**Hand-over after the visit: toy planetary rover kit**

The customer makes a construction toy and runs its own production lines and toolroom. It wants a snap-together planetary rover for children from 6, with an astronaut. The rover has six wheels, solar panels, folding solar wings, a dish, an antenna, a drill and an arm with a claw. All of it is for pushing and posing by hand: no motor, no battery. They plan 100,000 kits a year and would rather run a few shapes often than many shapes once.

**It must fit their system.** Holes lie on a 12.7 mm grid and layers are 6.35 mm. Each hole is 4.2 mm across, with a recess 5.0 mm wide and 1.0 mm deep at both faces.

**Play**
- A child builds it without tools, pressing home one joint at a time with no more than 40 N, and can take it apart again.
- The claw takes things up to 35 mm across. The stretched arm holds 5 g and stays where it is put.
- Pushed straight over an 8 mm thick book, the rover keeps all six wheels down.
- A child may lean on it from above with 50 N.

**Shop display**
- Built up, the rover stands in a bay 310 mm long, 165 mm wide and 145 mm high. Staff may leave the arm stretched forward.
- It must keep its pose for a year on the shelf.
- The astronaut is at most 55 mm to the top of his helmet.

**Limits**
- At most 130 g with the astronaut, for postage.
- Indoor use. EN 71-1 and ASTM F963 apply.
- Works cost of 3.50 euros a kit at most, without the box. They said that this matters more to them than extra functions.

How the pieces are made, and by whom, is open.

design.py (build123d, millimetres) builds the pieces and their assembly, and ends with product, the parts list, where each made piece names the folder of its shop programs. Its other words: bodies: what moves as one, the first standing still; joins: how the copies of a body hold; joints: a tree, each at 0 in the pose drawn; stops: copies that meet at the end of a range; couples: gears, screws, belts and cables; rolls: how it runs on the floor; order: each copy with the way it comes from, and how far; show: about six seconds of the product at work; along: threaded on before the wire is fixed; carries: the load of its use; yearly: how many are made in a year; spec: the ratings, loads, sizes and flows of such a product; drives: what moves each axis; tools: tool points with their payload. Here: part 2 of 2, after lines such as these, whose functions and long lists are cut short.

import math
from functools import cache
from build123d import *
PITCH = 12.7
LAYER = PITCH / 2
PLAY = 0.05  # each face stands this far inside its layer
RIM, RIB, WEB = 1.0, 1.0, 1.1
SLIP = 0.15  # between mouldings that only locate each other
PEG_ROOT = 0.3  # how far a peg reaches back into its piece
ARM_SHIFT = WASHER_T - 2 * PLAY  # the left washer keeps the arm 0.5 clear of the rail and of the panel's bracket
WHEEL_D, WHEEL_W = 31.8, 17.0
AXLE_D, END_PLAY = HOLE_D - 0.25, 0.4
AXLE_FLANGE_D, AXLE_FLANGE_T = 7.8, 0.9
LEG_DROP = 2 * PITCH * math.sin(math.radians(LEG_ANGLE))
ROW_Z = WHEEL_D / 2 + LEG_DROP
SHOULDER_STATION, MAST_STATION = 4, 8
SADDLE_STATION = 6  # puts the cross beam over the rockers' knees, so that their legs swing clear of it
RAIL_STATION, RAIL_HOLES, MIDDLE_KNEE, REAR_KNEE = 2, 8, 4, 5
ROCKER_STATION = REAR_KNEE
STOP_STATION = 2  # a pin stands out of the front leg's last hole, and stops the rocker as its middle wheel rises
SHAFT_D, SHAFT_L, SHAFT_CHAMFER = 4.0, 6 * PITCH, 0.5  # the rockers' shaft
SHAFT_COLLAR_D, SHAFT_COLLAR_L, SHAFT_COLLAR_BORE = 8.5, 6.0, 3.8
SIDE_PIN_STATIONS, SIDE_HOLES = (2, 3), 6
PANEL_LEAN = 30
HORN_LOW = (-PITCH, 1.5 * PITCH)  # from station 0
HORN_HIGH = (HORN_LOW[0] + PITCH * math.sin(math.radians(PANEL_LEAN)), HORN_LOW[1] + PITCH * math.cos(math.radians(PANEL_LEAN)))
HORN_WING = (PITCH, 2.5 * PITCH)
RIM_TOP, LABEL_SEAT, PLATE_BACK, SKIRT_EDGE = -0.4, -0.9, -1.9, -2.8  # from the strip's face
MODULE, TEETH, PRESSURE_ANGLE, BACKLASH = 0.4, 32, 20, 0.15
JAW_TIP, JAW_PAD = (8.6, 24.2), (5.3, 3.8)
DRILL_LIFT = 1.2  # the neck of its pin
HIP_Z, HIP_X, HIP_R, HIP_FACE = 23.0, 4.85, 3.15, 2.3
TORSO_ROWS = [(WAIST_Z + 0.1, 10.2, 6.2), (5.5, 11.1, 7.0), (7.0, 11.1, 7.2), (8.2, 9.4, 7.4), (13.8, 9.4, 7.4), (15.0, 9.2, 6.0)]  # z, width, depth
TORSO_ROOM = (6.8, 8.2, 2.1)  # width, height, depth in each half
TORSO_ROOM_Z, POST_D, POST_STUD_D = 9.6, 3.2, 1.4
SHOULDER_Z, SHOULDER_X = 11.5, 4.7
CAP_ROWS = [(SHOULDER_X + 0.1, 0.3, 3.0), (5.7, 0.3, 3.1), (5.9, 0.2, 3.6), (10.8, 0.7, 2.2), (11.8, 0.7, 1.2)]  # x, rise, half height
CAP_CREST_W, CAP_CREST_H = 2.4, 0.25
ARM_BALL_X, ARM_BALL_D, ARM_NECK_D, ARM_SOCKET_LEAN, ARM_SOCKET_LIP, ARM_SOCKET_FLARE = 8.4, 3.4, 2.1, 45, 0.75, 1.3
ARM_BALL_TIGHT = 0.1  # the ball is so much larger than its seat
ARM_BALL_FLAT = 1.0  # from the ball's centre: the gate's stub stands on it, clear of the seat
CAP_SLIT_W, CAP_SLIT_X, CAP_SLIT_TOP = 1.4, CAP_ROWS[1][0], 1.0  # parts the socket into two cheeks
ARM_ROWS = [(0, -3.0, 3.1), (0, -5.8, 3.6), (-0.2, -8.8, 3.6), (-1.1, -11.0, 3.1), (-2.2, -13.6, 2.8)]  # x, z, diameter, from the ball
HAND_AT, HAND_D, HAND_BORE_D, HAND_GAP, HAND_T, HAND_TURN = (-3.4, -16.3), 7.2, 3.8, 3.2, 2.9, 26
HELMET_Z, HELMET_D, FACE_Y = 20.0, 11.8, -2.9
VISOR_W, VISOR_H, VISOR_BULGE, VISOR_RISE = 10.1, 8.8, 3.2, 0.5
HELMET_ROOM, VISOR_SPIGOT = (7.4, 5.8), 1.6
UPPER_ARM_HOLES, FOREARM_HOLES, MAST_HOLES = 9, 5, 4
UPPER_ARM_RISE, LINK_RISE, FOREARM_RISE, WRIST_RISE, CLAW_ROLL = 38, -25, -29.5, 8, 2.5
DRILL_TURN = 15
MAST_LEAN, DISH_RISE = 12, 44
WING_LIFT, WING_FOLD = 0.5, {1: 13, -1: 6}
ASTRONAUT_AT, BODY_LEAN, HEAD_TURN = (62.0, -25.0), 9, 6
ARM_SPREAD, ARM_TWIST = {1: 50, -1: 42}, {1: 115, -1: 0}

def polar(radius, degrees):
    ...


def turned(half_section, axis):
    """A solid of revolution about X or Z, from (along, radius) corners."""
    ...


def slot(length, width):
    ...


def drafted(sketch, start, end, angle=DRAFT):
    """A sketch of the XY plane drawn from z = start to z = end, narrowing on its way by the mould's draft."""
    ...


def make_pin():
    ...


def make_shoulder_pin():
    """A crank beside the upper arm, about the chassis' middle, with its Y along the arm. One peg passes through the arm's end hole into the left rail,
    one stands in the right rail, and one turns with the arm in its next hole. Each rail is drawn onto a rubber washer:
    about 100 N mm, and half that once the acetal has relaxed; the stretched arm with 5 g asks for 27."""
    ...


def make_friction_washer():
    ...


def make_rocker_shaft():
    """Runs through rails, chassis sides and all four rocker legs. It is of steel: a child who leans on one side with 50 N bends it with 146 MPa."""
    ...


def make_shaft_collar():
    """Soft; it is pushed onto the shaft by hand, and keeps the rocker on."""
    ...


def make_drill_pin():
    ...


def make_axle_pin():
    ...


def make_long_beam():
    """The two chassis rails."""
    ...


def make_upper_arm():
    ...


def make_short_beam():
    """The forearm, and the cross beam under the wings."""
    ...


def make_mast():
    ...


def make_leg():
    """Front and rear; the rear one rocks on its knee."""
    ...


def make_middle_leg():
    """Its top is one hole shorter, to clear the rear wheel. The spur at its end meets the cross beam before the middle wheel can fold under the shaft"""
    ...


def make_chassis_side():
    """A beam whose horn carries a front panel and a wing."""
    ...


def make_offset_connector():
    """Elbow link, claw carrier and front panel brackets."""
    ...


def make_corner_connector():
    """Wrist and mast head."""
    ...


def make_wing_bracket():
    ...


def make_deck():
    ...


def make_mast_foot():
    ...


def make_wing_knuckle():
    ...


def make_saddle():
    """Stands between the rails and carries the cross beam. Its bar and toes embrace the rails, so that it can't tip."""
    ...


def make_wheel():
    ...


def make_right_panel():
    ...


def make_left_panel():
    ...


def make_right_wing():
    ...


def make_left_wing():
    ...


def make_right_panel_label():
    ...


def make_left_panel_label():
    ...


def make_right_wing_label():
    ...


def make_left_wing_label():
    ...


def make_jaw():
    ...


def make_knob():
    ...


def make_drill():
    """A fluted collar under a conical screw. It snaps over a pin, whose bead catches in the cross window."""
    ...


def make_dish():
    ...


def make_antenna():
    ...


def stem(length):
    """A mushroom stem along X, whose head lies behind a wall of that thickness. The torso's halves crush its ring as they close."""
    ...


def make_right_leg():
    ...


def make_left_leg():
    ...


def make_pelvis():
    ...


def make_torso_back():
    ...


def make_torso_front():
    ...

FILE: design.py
def make_helmet():
    """About its centre. It is cored out through the face, which the visor closes. It is of toy-grade PVC, so that its neck stays free when the ABS torso is welded."""
    chin = TORSO_ROWS[-1][0] + 2 * PLAY - HELMET_Z
    with BuildPart() as helmet:
        Sphere(HELMET_D / 2)
        split(bisect_by=Plane.XY.offset(chin))
        split(bisect_by=Plane.ZX.offset(FACE_Y))
        with Locations(Pos(0, 0, VISOR_RISE) * Rot(-90, 0, 0)):
            add(drafted(slot(*HELMET_ROOM), FACE_Y, -FACE_Y), mode=Mode.SUBTRACT)
        with Locations(Pos(0, 0, chin) * Rot(0, 90, 0)):
            add(stem(HELMET_Z + chin - TORSO_ROOM_Z - TORSO_ROOM[1] / 2 + PLAY))
    return helmet.part


def make_visor():
    """A glossy dome along Z, with a spigot into the helmet."""
    width, height = HELMET_ROOM
    with BuildPart() as visor:
        Sphere(VISOR_W / 2, rotation=(0, 90, 0))
        scale(by=(1, VISOR_H / VISOR_W, 2 * VISOR_BULGE / VISOR_W))
        split(bisect_by=Plane.XY)
        add(drafted(slot(width - SLIP, height - SLIP), 0, -VISOR_SPIGOT))
        add(drafted(slot(width - 2 * RIM, height - 2 * RIM), -VISOR_SPIGOT, VISOR_BULGE / 2.5), mode=Mode.SUBTRACT)
    return visor.part


def arm_socket():
    """A ball seat with a lip and a flared mouth, in the cap's coordinates. A slit from below runs past the ball's centre on both sides, so that the cheeks spring over it."""
    radius = ARM_BALL_D / 2
    lip = math.sqrt(radius**2 - ARM_SOCKET_LIP**2)
    with BuildPart() as socket:
        with Locations(Pos(ARM_BALL_X, 0, 0) * Rot(0, 180 - ARM_SOCKET_LEAN, 0)):
            Sphere(radius)
            add(turned([(0, lip), (ARM_SOCKET_LIP + PLAY, lip), (ARM_BALL_D, lip + ARM_SOCKET_FLARE)], Axis.Z))
        with Locations((CAP_SLIT_X, 0, CAP_SLIT_TOP)):
            Box(2 * ARM_BALL_D, CAP_SLIT_W, 2 * ARM_BALL_D, align=(Align.MIN, Align.CENTER, Align.MAX))
    return socket.part


def make_shoulder_cap():
    """About the shoulder's axis X. The arm's ball snaps into a socket that opens down and outward."""
    with BuildPart() as cap:
        for x, rise, half in CAP_ROWS:
            with BuildSketch(Plane.YZ.offset(x)):
                with Locations((0, rise)):
                    RectangleRounded(1.8 * half, 2 * half, 0.7 * half)
        loft(ruled=True)
        for x, rise, half in CAP_ROWS[2:4]:  # the crest along its top
            with BuildSketch(Plane.YZ.offset(x)):
                with Locations((0, rise + half + CAP_CREST_H)):
                    RectangleRounded(CAP_CREST_W, 1.5 * RIM, PEG_ROOT, align=(Align.CENTER, Align.MAX))
        loft(ruled=True)
        with Locations(Pos(CAP_ROWS[0][0], 0, 0) * Rot(0, 0, 180)):
            add(stem(CAP_ROWS[0][0] - TORSO_ROOM[0] / 2 + PLAY))
        add(arm_socket(), mode=Mode.SUBTRACT)
    return cap.part


def make_figure_arm():
    """About its ball, hanging along -Z. Turned over, it is the other arm."""
    with BuildPart() as arm:
        for x, z, d in ARM_ROWS:
            with BuildSketch(Plane.XY.offset(z)):
                with Locations((x, 0)):
                    Circle(d / 2)
        loft()
        top, d = ARM_ROWS[0][1:]
        add(turned([(top, d / 2), (top + RIM, ARM_NECK_D / 2), (0, ARM_NECK_D / 2)], Axis.Z))
        Sphere((ARM_BALL_D + ARM_BALL_TIGHT) / 2)
        split(bisect_by=Plane.XY.offset(ARM_BALL_FLAT), keep=Keep.BOTTOM)  # a flat for the gate
        with BuildPart(Plane.XZ) as hand:
            with BuildSketch(Plane.XZ):
                with Locations(Location(HAND_AT, -HAND_TURN)):
                    Circle(HAND_D / 2)
                    Circle(HAND_BORE_D / 2, mode=Mode.SUBTRACT)
                    Trapezoid(HAND_GAP + HAND_BORE_D, HAND_D / 2 + RIM, 60, align=(Align.CENTER, Align.MAX), mode=Mode.SUBTRACT)
            extrude(amount=HAND_T / 2, both=True)
            fillet(hand.edges().filter_by(Axis.Y), PEG_ROOT)
    return arm.part


# ---------------------------------------------------------------- places

ACROSS, BACK, UP = Vector(1, 0, 0), Vector(0, 1, 0), Vector(0, 0, 1)
SIDES = (1, -1)  # right and left, as seen from the front


def place(origin, x_dir, z_dir):
    return Location(Plane(origin=origin, x_dir=x_dir, z_dir=z_dir))


def ahead(rise):
    """The direction that points so many degrees above straight ahead."""
    forward, up = polar(1, rise)
    return Vector(0, -forward, up)


def station(number, layers=0.0):
    """A hole of the chassis row, so many layers right of the middle."""
    return Vector(layers * LAYER, LEG_DROP + number * PITCH, ROW_Z)


def horn(hole, layers):
    return station(0, layers) + Vector(0, *hole)


def pin_at(origin, way):
    return place(origin, way, UP if abs(way.Z) < 0.5 else ACROSS.cross(way))


# Legs: knee, the way the top runs, and the layer's middle
LEGS = [(0, BACK, 3.5), (REAR_KNEE, -BACK, 3.5), (MIDDLE_KNEE, BACK, 4.5)]
LEG_PLACES = [place(station(knee, side * layer), way, way.cross(UP)) for knee, way, layer in LEGS for side in SIDES]
AXLES = [(station(knee, side * (layer + 0.5)) - (way + UP) * LEG_DROP, ACROSS * side) for knee, way, layer in LEGS for side in SIDES]
WHEEL_PLACES = [place(seat + out * (AXLE_FLANGE_T + END_PLAY / 2 + WHEEL_W / 2), UP, out) for seat, out in AXLES]
COLLAR_X = SHAFT_L / 2 - SLIP - SHAFT_COLLAR_L / 2

# Front panels
PANEL_FACING = ahead(PANEL_LEAN)
BRACKET_PLACES = [place((horn(HORN_LOW, 2 * side) + horn(HORN_HIGH, 2 * side)) / 2, PANEL_FACING, ACROSS * side) for side in SIDES]
PANEL_PLACES = [place(horn(HORN_LOW, 2 * side) + PANEL_FACING * (PITCH - PLAY), ACROSS, PANEL_FACING) for side in SIDES]

# Wings: a frame on the knuckle's hole, lifted about x and then folded about y
WING_PIVOTS = [Pos(horn(HORN_WING, 4 * side)) * Rot(WING_LIFT, 0, 0) for side in SIDES]
WING_FRAMES = [pivot * Rot(0, -side * WING_FOLD[side], 0) for side, pivot in zip(SIDES, WING_PIVOTS)]
WING_FIRST_PIN = LAYER / 2 + LAYER
WING_PLACES = [frame * Pos(0, WING_FIRST_PIN, -LAYER - PLAY) for frame in WING_FRAMES]
ON_SEAT = Pos(0, 0, LABEL_SEAT)

# Arm
SHOULDER = station(SHOULDER_STATION)
ARM_ROOT = SHOULDER + ACROSS * ARM_SHIFT
ELBOW = ARM_ROOT + ahead(UPPER_ARM_RISE) * (UPPER_ARM_HOLES - 1) * PITCH
LOWER_ELBOW = ELBOW + ahead(LINK_RISE) * PITCH
WRIST = LOWER_ELBOW + ahead(FOREARM_RISE) * (FOREARM_HOLES - 1) * PITCH
WRIST_FRAME = Pos(WRIST + ACROSS * LAYER) * Rot(-WRIST_RISE, 0, 0)
CLAW_FRAME = WRIST_FRAME * Rot(0, CLAW_ROLL, 0) * Pos(-LAYER, -PITCH, 0)
JAW_PLACES = [CLAW_FRAME * place((side * LAYER, 0, -LAYER - LAYER / 2), ACROSS * side, -UP * side) * Rot(0, 0, side * 90 / TEETH) for side in SIDES]  # half a tooth apart, so that they mesh
DRILL_FRAME = WRIST_FRAME * Pos(0, 0, LAYER) * Rot(0, 0, DRILL_TURN)

# Mast
MAST_FOOT = station(MAST_STATION) + UP * PITCH
MAST_TOP = MAST_FOOT + ahead(90 + MAST_LEAN) * (MAST_HOLES - 1) * PITCH
HEAD_FRAME = Pos(MAST_TOP) * Rot(-DISH_RISE, 0, 0)
CORNER_IN_FRAME = place((0, 0, 0), -BACK, -UP)

# Astronaut
FIGURE = Pos(*ASTRONAUT_AT, 0)
BODY_FRAME = FIGURE * Pos(0, 0, HIP_Z) * Rot(-BODY_LEAN, 0, 0)
HELMET_FRAME = BODY_FRAME * Pos(0, 0, HELMET_Z) * Rot(0, 0, HEAD_TURN)
CAP_FRAMES = [BODY_FRAME * Pos(0, 0, SHOULDER_Z) * Rot(0, 0, 90 - 90 * side) for side in SIDES]
ARM_FRAMES = [cap * Pos(ARM_BALL_X, 0, 0) * Rot(0, -ARM_SPREAD[side], 0) * Rot(0, 0, ARM_TWIST[side]) for side, cap in zip(SIDES, CAP_FRAMES)]

if __name__ == "__main__":
    pin, axle_pin, wheel, leg, jaw = make_pin(), make_axle_pin(), make_wheel(), make_leg(), make_jaw()
    long_beam, short_beam, chassis_side, middle_leg = make_long_beam(), make_short_beam(), make_chassis_side(), make_middle_leg()
    offset_connector, corner_connector = make_offset_connector(), make_corner_connector()
    wing_knuckle, wing_bracket = make_wing_knuckle(), make_wing_bracket()
    shaft_collar, friction_washer = make_shaft_collar(), make_friction_washer()
    shoulder_cap, figure_arm = make_shoulder_cap(), make_figure_arm()
    assembly = Compound(children=[
        *[place(station(RAIL_STATION, 1.5 * side), BACK, ACROSS) * long_beam for side in SIDES],  # Rail
        place(station(SADDLE_STATION), -ACROSS, BACK) * make_saddle(),  # Saddle-1
        place(station(MAST_STATION + 0.5), ACROSS, -UP) * make_deck(),  # Deck-1
        *[place(station(0, 2.5 * side), BACK, ACROSS) * chassis_side for side in SIDES],  # Chassis side
        *[at * leg for at in LEG_PLACES[:4]],  # Leg
        *[at * middle_leg for at in LEG_PLACES[4:]],  # Middle leg
        *[pin_at(seat, out) * axle_pin for seat, out in AXLES],  # Axle pin
        *[at * wheel for at in WHEEL_PLACES],  # Wheel
        *[pin_at(station(k, 2 * side), ACROSS * side) * pin for side in SIDES for k in SIDE_PIN_STATIONS],  # Pin
        *[pin_at(station(k, 3 * side), ACROSS * side) * pin for side in SIDES for k in (0, 1)],  # Pin
        *[pin_at(horn(hole, 2 * side), ACROSS * side) * pin for side in SIDES for hole in (HORN_LOW, HORN_HIGH)],  # Pin
        *[pin_at(station(SADDLE_STATION, 2 * side) + Vector(0, -LAYER, PITCH), BACK) * pin for side in SIDES],  # Pin
        *[frame * pin_at(Vector(0, WING_FIRST_PIN + k * PITCH, -LAYER), UP) * pin for frame in WING_FRAMES for k in (0, 2)],  # Pin
        *[pin_at(station(MIDDLE_KNEE, 4 * side), ACROSS * side) * pin for side in SIDES],  # Pin
        *[pin_at(station(STOP_STATION, 4 * side), ACROSS * side) * pin for side in SIDES],  # Pin
        place(SHOULDER, ACROSS, ahead(UPPER_ARM_RISE - 90)) * make_shoulder_pin(),  # Shoulder pin-1
        *[place(SHOULDER + ACROSS * side * (LAYER + PLAY), BACK, -ACROSS * side) * friction_washer for side in SIDES],  # Friction washer
        DRILL_FRAME * place((0, 0, 0), UP, ACROSS) * make_drill_pin(),  # Drill pin-1
        Pos(station(ROCKER_STATION)) * make_rocker_shaft(),  # Rocker shaft-1
        *[place(station(ROCKER_STATION) + ACROSS * side * COLLAR_X, BACK, ACROSS) * shaft_collar for side in SIDES],  # Shaft collar
        *[at * offset_connector for at in BRACKET_PLACES],  # Offset connector
        PANEL_PLACES[0] * make_right_panel(),  # Right panel-1
        PANEL_PLACES[1] * make_left_panel(),  # Left panel-1
        PANEL_PLACES[0] * ON_SEAT * make_right_panel_label(),  # Right panel label-1
        PANEL_PLACES[1] * ON_SEAT * make_left_panel_label(),  # Left panel label-1
        place(station(SADDLE_STATION, -4) + Vector(0, -1.5 * LAYER, PITCH), ACROSS, BACK) * short_beam,  # Short beam-1
        *[pivot * place((0, 0, 0), -ACROSS * side, BACK) * wing_knuckle for side, pivot in zip(SIDES, WING_PIVOTS)],  # Wing knuckle
        *[frame * place((0, WING_FIRST_PIN + PITCH, 0), -BACK, UP) * wing_bracket for frame in WING_FRAMES],  # Wing bracket
        WING_PLACES[0] * make_right_wing(),  # Right wing-1
        WING_PLACES[1] * make_left_wing(),  # Left wing-1
        WING_PLACES[0] * ON_SEAT * make_right_wing_label(),  # Right wing label-1
        WING_PLACES[1] * ON_SEAT * make_left_wing_label(),  # Left wing label-1
        place(ARM_ROOT - ACROSS * LAYER / 2, ahead(UPPER_ARM_RISE), ACROSS) * make_upper_arm(),  # Upper arm-1
        place((ELBOW + LOWER_ELBOW) / 2 + ACROSS * LAYER, -ACROSS, ahead(90 + LINK_RISE)) * offset_connector,  # Offset connector-3
        place(LOWER_ELBOW - ACROSS * LAYER / 2, ahead(FOREARM_RISE), ACROSS) * short_beam,  # Short beam-2
        WRIST_FRAME * CORNER_IN_FRAME * corner_connector,  # Corner connector-1
        DRILL_FRAME * Pos(0, 0, DRILL_LIFT + PLAY) * make_drill(),  # Drill-1
        CLAW_FRAME * place((0, 0, 0), -UP, -BACK) * offset_connector,  # Offset connector-4
        CLAW_FRAME * pin_at(Vector(-LAYER, 0, 0), BACK) * make_knob(),  # Knob-1
        *[at * jaw for at in JAW_PLACES],  # Jaw
        place(MAST_FOOT, -ACROSS, -BACK) * make_mast_foot(),  # Mast foot-1
        place(MAST_FOOT - ACROSS * 1.5 * LAYER, ahead(90 + MAST_LEAN), ACROSS) * make_mast(),  # Mast-1
        HEAD_FRAME * CORNER_IN_FRAME * corner_connector,  # Corner connector-2
        HEAD_FRAME * pin_at(UP * LAYER, -UP) * make_antenna(),  # Antenna-1
        HEAD_FRAME * place((0, -LAYER - PLAY, 0), ACROSS, -BACK) * make_dish(),  # Dish-1
        FIGURE * make_right_leg(),  # Figure right leg-1
        FIGURE * make_left_leg(),  # Figure left leg-1
        BODY_FRAME * make_pelvis(),  # Pelvis-1
        BODY_FRAME * make_torso_back(),  # Torso back-1
        BODY_FRAME * make_torso_front(),  # Torso front-1
        HELMET_FRAME * make_helmet(),  # Helmet-1
        HELMET_FRAME * place((0, FACE_Y, VISOR_RISE), ACROSS, -BACK) * make_visor(),  # Visor-1
        *[at * shoulder_cap for at in CAP_FRAMES],  # Shoulder cap
        *[at * figure_arm for at in ARM_FRAMES],  # Figure arm
    ])

BLACK, WHITE, ORANGE, GREY, BLUE = "#1c1f1d plastic", "#f6f6f4 plastic", "#e8620e plastic", "#c9c4b9 plastic", "#2b357f plastic"
POM = "acetal (POM)"


def made(folder, material, finish):
    return {"folder": folder, "material": material, "finish": finish}


def copies(name, *numbers):
    return [f"{name}-{n}" for n in numbers]


def way(frame, direction):
    """A direction of that frame, in the product's."""
    return (frame * Pos(direction)).position - frame.position


def hinge(name, on, moves, at, axis, grip):
    """A joint that is posed by hand, and kept by the peg, stud or stem that presses on its seat."""
    return {"name": name, "type": "hinge", "on": on, "moves": moves, "at": at, "axis": axis, "holds_by": grip} | TRAVEL.get(name, {})


def put(names, direction, travel=10):
    return {"put": names if isinstance(names, list) else [names], "from": direction, "travel": travel}


# What each joint can do from the pose as drawn; the others turn all round
TRAVEL = {
    "shoulder": {"range": [-173, 71], "lifted": True},  # from the saddle's foot to the cross beam; on a floor the claw lands first
    "upper elbow": {"range": [-43, 170]},  # the forearm meets the upper arm
    "lower elbow": {"range": [-69, 109], "lifted": True},  # from the front panel to the upper arm; on a floor the claw lands first
    "wrist pitch": {"range": [-132, 59]},  # the claw meets the forearm
    "right jaw": {"range": [-28, 26]},  # from pad on pad to heel on heel
    "mast tilt": {"range": [-69, 81]},  # from the cross beam to the rail
    "dish tilt": {"range": [-54, 120]},  # from dish on mast to antenna on deck
    "right wing lift": {"range": [-0.4, 115]},  # from the cross beam to the front panel
    "left wing lift": {"range": [-0.6, 113]},
    "right wing fold": {"range": [-20, 114]},  # from the knuckle to the dish
    "left wing fold": {"range": [-13, 121]},
    "figure right hip": {"range": [-100, 125], "lifted": True},  # the thigh meets the pelvis
    "figure left hip": {"range": [-100, 125], "lifted": True},
}

ROCKER_TRAVEL = [-18, 25]  # the middle leg's foot meets the pin in the front leg one way, its spur the cross beam the other
HANDS = ("right", "left")
WHEELS = [f"{axle} {hand} wheel" for axle in ("front", "rear", "middle") for hand in HANDS]
WHEEL_CARRIERS = ["chassis", "chassis", *[f"{hand} rocker" for hand in HANDS * 2]]

BODIES = {
    "chassis": copies("Rail", 1, 2),
    **{name: [f"Wheel-{n}"] for n, name in enumerate(WHEELS, 1)},
    "upper arm": ["Upper arm-1", "Shoulder pin-1", *copies("Friction washer", 1, 2)],
    "elbow link": ["Offset connector-3"],
    "forearm": ["Short beam-2"],
    "wrist": ["Corner connector-1"],
    "drill": ["Drill-1", "Drill pin-1"],
    "claw carrier": ["Offset connector-4", "Knob-1"],
    "right jaw": ["Jaw-1"],
    "left jaw": ["Jaw-2"],
    "mast foot": ["Mast foot-1"],
    "mast": ["Mast-1"],
    "mast head": ["Corner connector-2", "Antenna-1"],
    "dish": ["Dish-1"],
    "astronaut": ["Pelvis-1", "Torso back-1", "Torso front-1"],
    "figure head": ["Helmet-1", "Visor-1"],
}
JOINTS = [
    *[{"name": f"{hand} rocker", "type": "hinge", "on": "chassis", "moves": f"{hand} rocker", "at": station(ROCKER_STATION, 3.5 * side), "axis": ACROSS,
       "range": ROCKER_TRAVEL, "holds_by": "load", "lifted": True} for side, hand in zip(SIDES, HANDS)],  # free: uneven ground moves it
    *[{"name": name, "type": "hinge", "on": on, "moves": name, "at": at.position, "axis": ACROSS} for name, on, at in zip(WHEELS, WHEEL_CARRIERS, WHEEL_PLACES)],
    hinge("shoulder", "chassis", "upper arm", SHOULDER - ACROSS * 1.5 * LAYER, -ACROSS, ["Shoulder pin-1", "Rail-2"]),  # it grips in the other rail too, and on both washers
    hinge("upper elbow", "upper arm", "elbow link", ELBOW - ACROSS * LAYER / 2, -ACROSS, ["Offset connector-3", "Upper arm-1"]),
    hinge("lower elbow", "elbow link", "forearm", LOWER_ELBOW - ACROSS * LAYER / 2, -ACROSS, ["Offset connector-3", "Short beam-2"]),
    hinge("wrist pitch", "forearm", "wrist", WRIST - ACROSS * LAYER / 2, -ACROSS, ["Corner connector-1", "Short beam-2"]),
    hinge("wrist roll", "wrist", "claw carrier", (WRIST_FRAME * Pos(0, -1.5 * LAYER, 0)).position, way(WRIST_FRAME, BACK), ["Corner connector-1", "Offset connector-4"]),
    {"name": "drill", "type": "hinge", "on": "wrist", "moves": "drill", "at": (WRIST_FRAME * Pos(0, 0, LAYER / 2)).position, "axis": way(WRIST_FRAME, UP)},
    hinge("right jaw", "claw carrier", "right jaw", JAW_PLACES[0].position, way(CLAW_FRAME, UP), ["Offset connector-4", "Jaw-1"]),
    hinge("left jaw", "claw carrier", "left jaw", JAW_PLACES[1].position, way(CLAW_FRAME, UP), ["Offset connector-4", "Jaw-2"]),
    hinge("mast pan", "chassis", "mast foot", station(MAST_STATION) + UP * LAYER / 2, UP, ["Mast foot-1", "Deck-1"]),
    hinge("mast tilt", "mast foot", "mast", MAST_FOOT - ACROSS * 1.5 * LAYER, -ACROSS, ["Mast foot-1", "Mast-1"]),
    hinge("dish tilt", "mast", "mast head", MAST_TOP - ACROSS * 1.5 * LAYER, -ACROSS, ["Corner connector-2", "Mast-1"]),
    hinge("dish spin", "mast head", "dish", (HEAD_FRAME * Pos(0, -1.5 * LAYER, 0)).position, way(HEAD_FRAME, BACK), ["Corner connector-2", "Dish-1"]),
    {"name": "astronaut", "type": "slide", "on": "chassis", "moves": "astronaut", "at": BODY_FRAME.position, "axis": -BACK, "range": [0, 80], "loose": True},  # he stands free on the floor, and is joined to nothing
    hinge("figure neck", "astronaut", "figure head", (BODY_FRAME * Pos(0, 0, TORSO_ROWS[-1][0] - RIM / 2)).position, way(BODY_FRAME, UP), ["Helmet-1", "Torso back-1"]),
]
JOINS = [  # a snap holds along its peg only: between two bodies it still turns. Its ramp lets go, since the kit is meant to come apart
    *[[cross, rail, "snap"] for cross in ("Saddle-1", "Deck-1") for rail in copies("Rail", 1, 2)],
    *[[f"Wheel-{n}", f"Axle pin-{n}", "snap"] for n in range(1, 7)],
    *[["Shoulder pin-1", held, "snap"] for held in ("Upper arm-1", "Rail-1", "Rail-2")],
    *[[ring, "Rocker shaft-1", "press"] for ring in copies("Shaft collar", 1, 2)],
    *[["Offset connector-3", held, "snap"] for held in ("Upper arm-1", "Short beam-2")],
    *[["Corner connector-1", held, "snap"] for held in ("Short beam-2", "Offset connector-4")],
    *[["Offset connector-4", held, "snap"] for held in copies("Jaw", 1, 2)],
    *[["Mast foot-1", held, "snap"] for held in ("Deck-1", "Mast-1")],
    *[["Corner connector-2", held, "snap"] for held in ("Mast-1", "Dish-1")],
    ["Drill pin-1", "Corner connector-1", "snap"],
    ["Drill pin-1", "Drill-1", "snap"],
    ["Knob-1", "Offset connector-4", "snap"],
    ["Antenna-1", "Corner connector-2", "snap"],
    ["Torso front-1", "Torso back-1", "weld"],  # ultrasonic
    ["Visor-1", "Helmet-1", "glue"],  # cyanoacrylate, before the head goes into the torso
]
STOPS, SIDE_STEPS, LEG_STEPS, WING_STEPS = [], [], [], []
for n, (side, hand) in enumerate(zip(SIDES, HANDS), 1):
    out, wing_frame = ACROSS * side, WING_FRAMES[n - 1]
    rail_pins, leg_pins, horn_pins, wing_pins = (copies("Pin", first + 2 * n - 2, first + 2 * n - 1) for first in (1, 5, 9, 15))
    saddle_pin, rocker_pin, stop_pin = (f"Pin-{before + n}" for before in (12, 18, 20))
    rail, chassis_side_copy, bracket = f"Rail-{n}", f"Chassis side-{n}", f"Offset connector-{n}"
    front_leg, rear_leg, outer_leg = f"Leg-{n}", f"Leg-{n + 2}", f"Middle leg-{n}"
    knuckle, holder, figure_leg = f"Wing knuckle-{n}", f"Wing bracket-{n}", f"Figure {hand} leg-1"
    panel, panel_label, wing, wing_label = (f"{hand.title()} {what}-1" for what in ("panel", "panel label", "wing", "wing label"))
    BODIES |= {
        f"{hand} rocker": [rear_leg, outer_leg, rocker_pin, *copies("Axle pin", n + 2, n + 4)],
        f"{hand} wing knuckle": [knuckle],
        f"{hand} wing": [holder, wing, wing_label, *wing_pins],
        f"figure {hand} leg": [figure_leg],
        f"figure {hand} shoulder": [f"Shoulder cap-{n}"],
        f"figure {hand} arm": [f"Figure arm-{n}"],
    }
    JOINTS += [
        hinge(f"{hand} wing lift", "chassis", f"{hand} wing knuckle", horn(HORN_WING, 2.5 * side), ACROSS, [knuckle, chassis_side_copy]),
        hinge(f"{hand} wing fold", f"{hand} wing knuckle", f"{hand} wing", wing_frame.position, way(wing_frame, -BACK * side), [holder, knuckle]),
        hinge(f"figure {hand} hip", "astronaut", f"figure {hand} leg", BODY_FRAME.position + out * (HIP_FACE + RIM), -ACROSS, ["Pelvis-1", figure_leg]),
        hinge(f"figure {hand} shoulder", "astronaut", f"figure {hand} shoulder", CAP_FRAMES[n - 1].position + out * (SHOULDER_X - RIM / 2), -ACROSS, [f"Shoulder cap-{n}", "Torso back-1"]),
        {"name": f"figure {hand} arm", "type": "ball", "on": f"figure {hand} shoulder", "moves": f"figure {hand} arm", "at": ARM_FRAMES[n - 1].position, "axis": way(ARM_FRAMES[n - 1], UP),
         "range": {"tilt": [-12, 12], "lean": [-12, 12], "turn": [-180, 180]}, "holds_by": [f"Figure arm-{n}", f"Shoulder cap-{n}"]},  # the least; some ways it leans twice as far
    ]
    pinned = [(rail_pins, rail, chassis_side_copy), (leg_pins, chassis_side_copy, front_leg), (horn_pins, chassis_side_copy, bracket),
              ([rocker_pin], rear_leg, outer_leg), ([stop_pin], front_leg), ([saddle_pin], "Saddle-1", "Short beam-1"), (wing_pins, wing, holder)]
    JOINS += [[p, held, "snap"] for pins, *pair in pinned for p in pins for held in pair]
    JOINS += [[axle, held, "snap"] for axle, held in zip(copies("Axle pin", n, n + 2, n + 4), (front_leg, rear_leg, outer_leg))]
    JOINS += [[knuckle, chassis_side_copy, "snap"], [holder, knuckle, "snap"]]
    JOINS += [["Pelvis-1", figure_leg, "snap"], [f"Figure arm-{n}", f"Shoulder cap-{n}", "snap"]]
    JOINS += [[bracket, panel, "snap"], [panel_label, panel, "glue"], [wing_label, wing, "glue"]]  # the labels are self-adhesive
    STOPS += [{"joint": f"{hand} rocker", "at": end, "between": [outer_leg, stop]} for end, stop in zip(ROCKER_TRAVEL, (stop_pin, "Short beam-1"))]
    SIDE_STEPS += [
        put(rail_pins, out),
        {"group": f"{hand} side", "steps": [{"put": [chassis_side_copy]}, put(horn_pins, -out), put(bracket, -out, 15)]},
        put(f"@{hand} side", out, 25),
    ]
    LEG_STEPS += [
        put(leg_pins, out),
        put(front_leg, out),
        put(stop_pin, out),
        {"group": f"{hand} rocker", "steps": [{"put": [rear_leg]}, put(rocker_pin, out), put(outer_leg, out)]},
        put(f"@{hand} rocker", out, 22),
        put(f"Shaft collar-{n}", out),
        put(copies("Axle pin", n, n + 2, n + 4), out),
        put(copies("Wheel", n, n + 2, n + 4), out, 20),
    ]
    WING_STEPS += [
        put(knuckle, out),
        {"group": f"{hand} wing", "steps": [{"put": [wing]}, put(wing_label, way(wing_frame, UP)), put(wing_pins, way(wing_frame, UP)), put(holder, way(wing_frame, UP))]},
        put(f"@{hand} wing", way(wing_frame, BACK), 22),
        {"group": f"{hand} panel", "steps": [{"put": [panel]}, put(panel_label, PANEL_FACING)]},
        put(f"@{hand} panel", PANEL_FACING),
    ]

product = {
    "name": "Solar planetary rover kit",
    "yearly": 100000,

    "pieces": {
        "Rail": made("long_beam", "ABS", BLACK),
        "Upper arm": made("upper_arm", "ABS", WHITE),
        "Short beam": made("short_beam", "ABS", WHITE),
        "Mast": made("mast", "ABS", ORANGE),
        "Leg": made("leg", "ABS", ORANGE),
        "Middle leg": made("middle_leg", "ABS", ORANGE),
        "Chassis side": made("chassis_side", "ABS", BLACK),
        "Wheel": made("wheel", "PP", GREY),
        "Axle pin": made("axle_pin", POM, BLACK),
        "Pin": made("pin", POM, BLACK),
        "Shoulder pin": made("shoulder_pin", POM, BLACK),
        "Drill pin": made("drill_pin", POM, BLACK),
        "Friction washer": made("friction_washer", "rubber NBR", "black rubber"),
        "Rocker shaft": made("rocker_shaft", "steel", "#b4b8ba metal"),
        "Shaft collar": made("shaft_collar", "TPE", "black rubber"),
        "Saddle": made("saddle", POM, BLACK),
        "Deck": made("deck", POM, BLACK),
        "Offset connector": made("offset_connector", POM, BLACK),
        "Corner connector": made("corner_connector", POM, BLACK),
        "Mast foot": made("mast_foot", POM, BLACK),
        "Wing knuckle": made("wing_knuckle", POM, BLACK),
        "Wing bracket": made("wing_bracket", POM, BLACK),
        "Right panel": made("right_panel", "ABS", WHITE),
        "Left panel": made("left_panel", "ABS", WHITE),
        "Right wing": made("right_wing", "ABS", WHITE),
        "Left wing": made("left_wing", "ABS", WHITE),
        "Right panel label": made("right_panel_label", "PET", BLUE),
        "Left panel label": made("left_panel_label", "PET", BLUE),
        "Right wing label": made("right_wing_label", "PET", BLUE),
        "Left wing label": made("left_wing_label", "PET", BLUE),
        "Jaw": made("jaw", "PA6", WHITE),
        "Knob": made("knob", POM, ORANGE),
        "Drill": made("drill", "ABS", WHITE),
        "Dish": made("dish", "ABS", GREY),
        "Antenna": made("antenna", "PA6", BLACK),
        "Figure right leg": made("right_leg", "PP", ORANGE),
        "Figure left leg": made("left_leg", "PP", ORANGE),
        "Pelvis": made("pelvis", POM, WHITE),
        "Torso back": made("torso_back", "ABS", WHITE),
        "Torso front": made("torso_front", "ABS", WHITE),
        "Helmet": made("helmet", "PVC", WHITE),
        "Visor": made("visor", "ABS", BLACK),
        "Shoulder cap": made("shoulder_cap", "PP", ORANGE),
        "Figure arm": made("figure_arm", POM, WHITE),
    },
    "bodies": BODIES,
    "joins": JOINS,
    "joints": JOINTS,
    "stops": STOPS,
    "couples": [{"follows": "left jaw", "drive": "right jaw", "ratio": -1, "between": ["Jaw-2", "Jaw-1"]}],
    "rolls": {"along": -BACK, "wheels": [[name, f"Wheel-{n}"] for n, name in enumerate(WHEELS, 1)]},
    "drives": [],
    "order": [
        {"put": ["Rail-2"]},
        put(["Saddle-1", "Deck-1"], ACROSS, 20),
        {"group": "shoulder", "steps": [{"put": ["Shoulder pin-1"]}, put("Upper arm-1", -ACROSS, 15), put("Friction washer-1", ACROSS), put("Friction washer-2", -ACROSS)]},
        put("@shoulder", ACROSS),
        put("Rail-1", ACROSS, 15),
        *SIDE_STEPS,
        put("Rocker shaft-1", ACROSS, 60),
        *LEG_STEPS,
        put(copies("Pin", 13, 14), -BACK),
        put("Short beam-1", -BACK),
        *WING_STEPS,
        put("Offset connector-3", ACROSS),
        put("Short beam-2", -ACROSS),
        put("Corner connector-1", ACROSS),
        put("Drill pin-1", way(WRIST_FRAME, UP)),
        put("Drill-1", way(WRIST_FRAME, UP)),
        put("Offset connector-4", way(WRIST_FRAME, -BACK)),
        put("Knob-1", way(WRIST_FRAME, -BACK), 12),
        put("Jaw-1", way(CLAW_FRAME, -UP)),
        put("Jaw-2", way(CLAW_FRAME, -UP)),
        put("Mast foot-1", UP),
        put("Mast-1", -ACROSS),
        put("Corner connector-2", ACROSS),
        put("Antenna-1", way(HEAD_FRAME, UP)),
        put("Dish-1", way(HEAD_FRAME, -BACK)),
        {"group": "head", "steps": [{"put": ["Helmet-1"]}, put("Visor-1", way(HELMET_FRAME, -BACK))]},
        {"group": "astronaut", "steps": [
            {"put": ["Torso back-1"]},
            put(["Pelvis-1", *copies("Shoulder cap", 1, 2)], way(BODY_FRAME, -BACK)),
            put("@head", way(BODY_FRAME, -BACK)),
            put("Torso front-1", way(BODY_FRAME, -BACK)),
            put("Figure right leg-1", ACROSS),
            put("Figure left leg-1", -ACROSS),
            *[put(f"Figure arm-{n}", way(cap * Rot(0, -ARM_SOCKET_LEAN, 0), -UP)) for n, cap in enumerate(CAP_FRAMES, 1)],
        ]},
        put("@astronaut", -BACK, 30),
    ],
    "show": [
        {"move": {"roll": -70, "astronaut": 70, "right wing fold": 45, "left wing fold": 52, "mast pan": 70, "dish tilt": -25}, "seconds": 1.2},
        {"move": {"shoulder": -20, "upper elbow": -5, "wrist pitch": 15, "right jaw": 22, "mast pan": -70, "dish spin": 90}, "seconds": 1.0},
        {"move": {"roll": 0, "astronaut": 0, "right wing fold": 0, "left wing fold": 0, "mast pan": 0, "mast tilt": -12, "figure neck": -45}, "seconds": 1.2},
        {"move": {"right jaw": -24}, "seconds": 0.5},
        {"move": {"shoulder": 45, "upper elbow": 15, "lower elbow": -25, "wrist pitch": -30, "wrist roll": 90, "drill": 360, "right wing lift": 20, "left wing lift": 20,
                  "dish spin": 180, "figure right shoulder": 140}, "seconds": 1.3},
        {"move": {"shoulder": 0, "upper elbow": 0, "lower elbow": 0, "wrist pitch": 0, "wrist roll": 0, "right jaw": 0, "right wing lift": 0, "left wing lift": 0,
                  "mast tilt": 0, "dish tilt": 0, "figure neck": 0, "figure right shoulder": 0}, "seconds": 1.2},
    ],
    "tools": [{"on": "Offset connector-4", "at": (CLAW_FRAME * Pos(0, -JAW_TIP[1], -1.5 * LAYER)).position, "payload_kg": 0.005}],
    "carries": [{"on": copies("Jaw", 1, 2), "newtons": 0.05}],
    "spec": {
        "grams": 120,
        "work": [{"drive": "right jaw", "by": "finger", "out": "left jaw", "travel": 54}],
    },
}
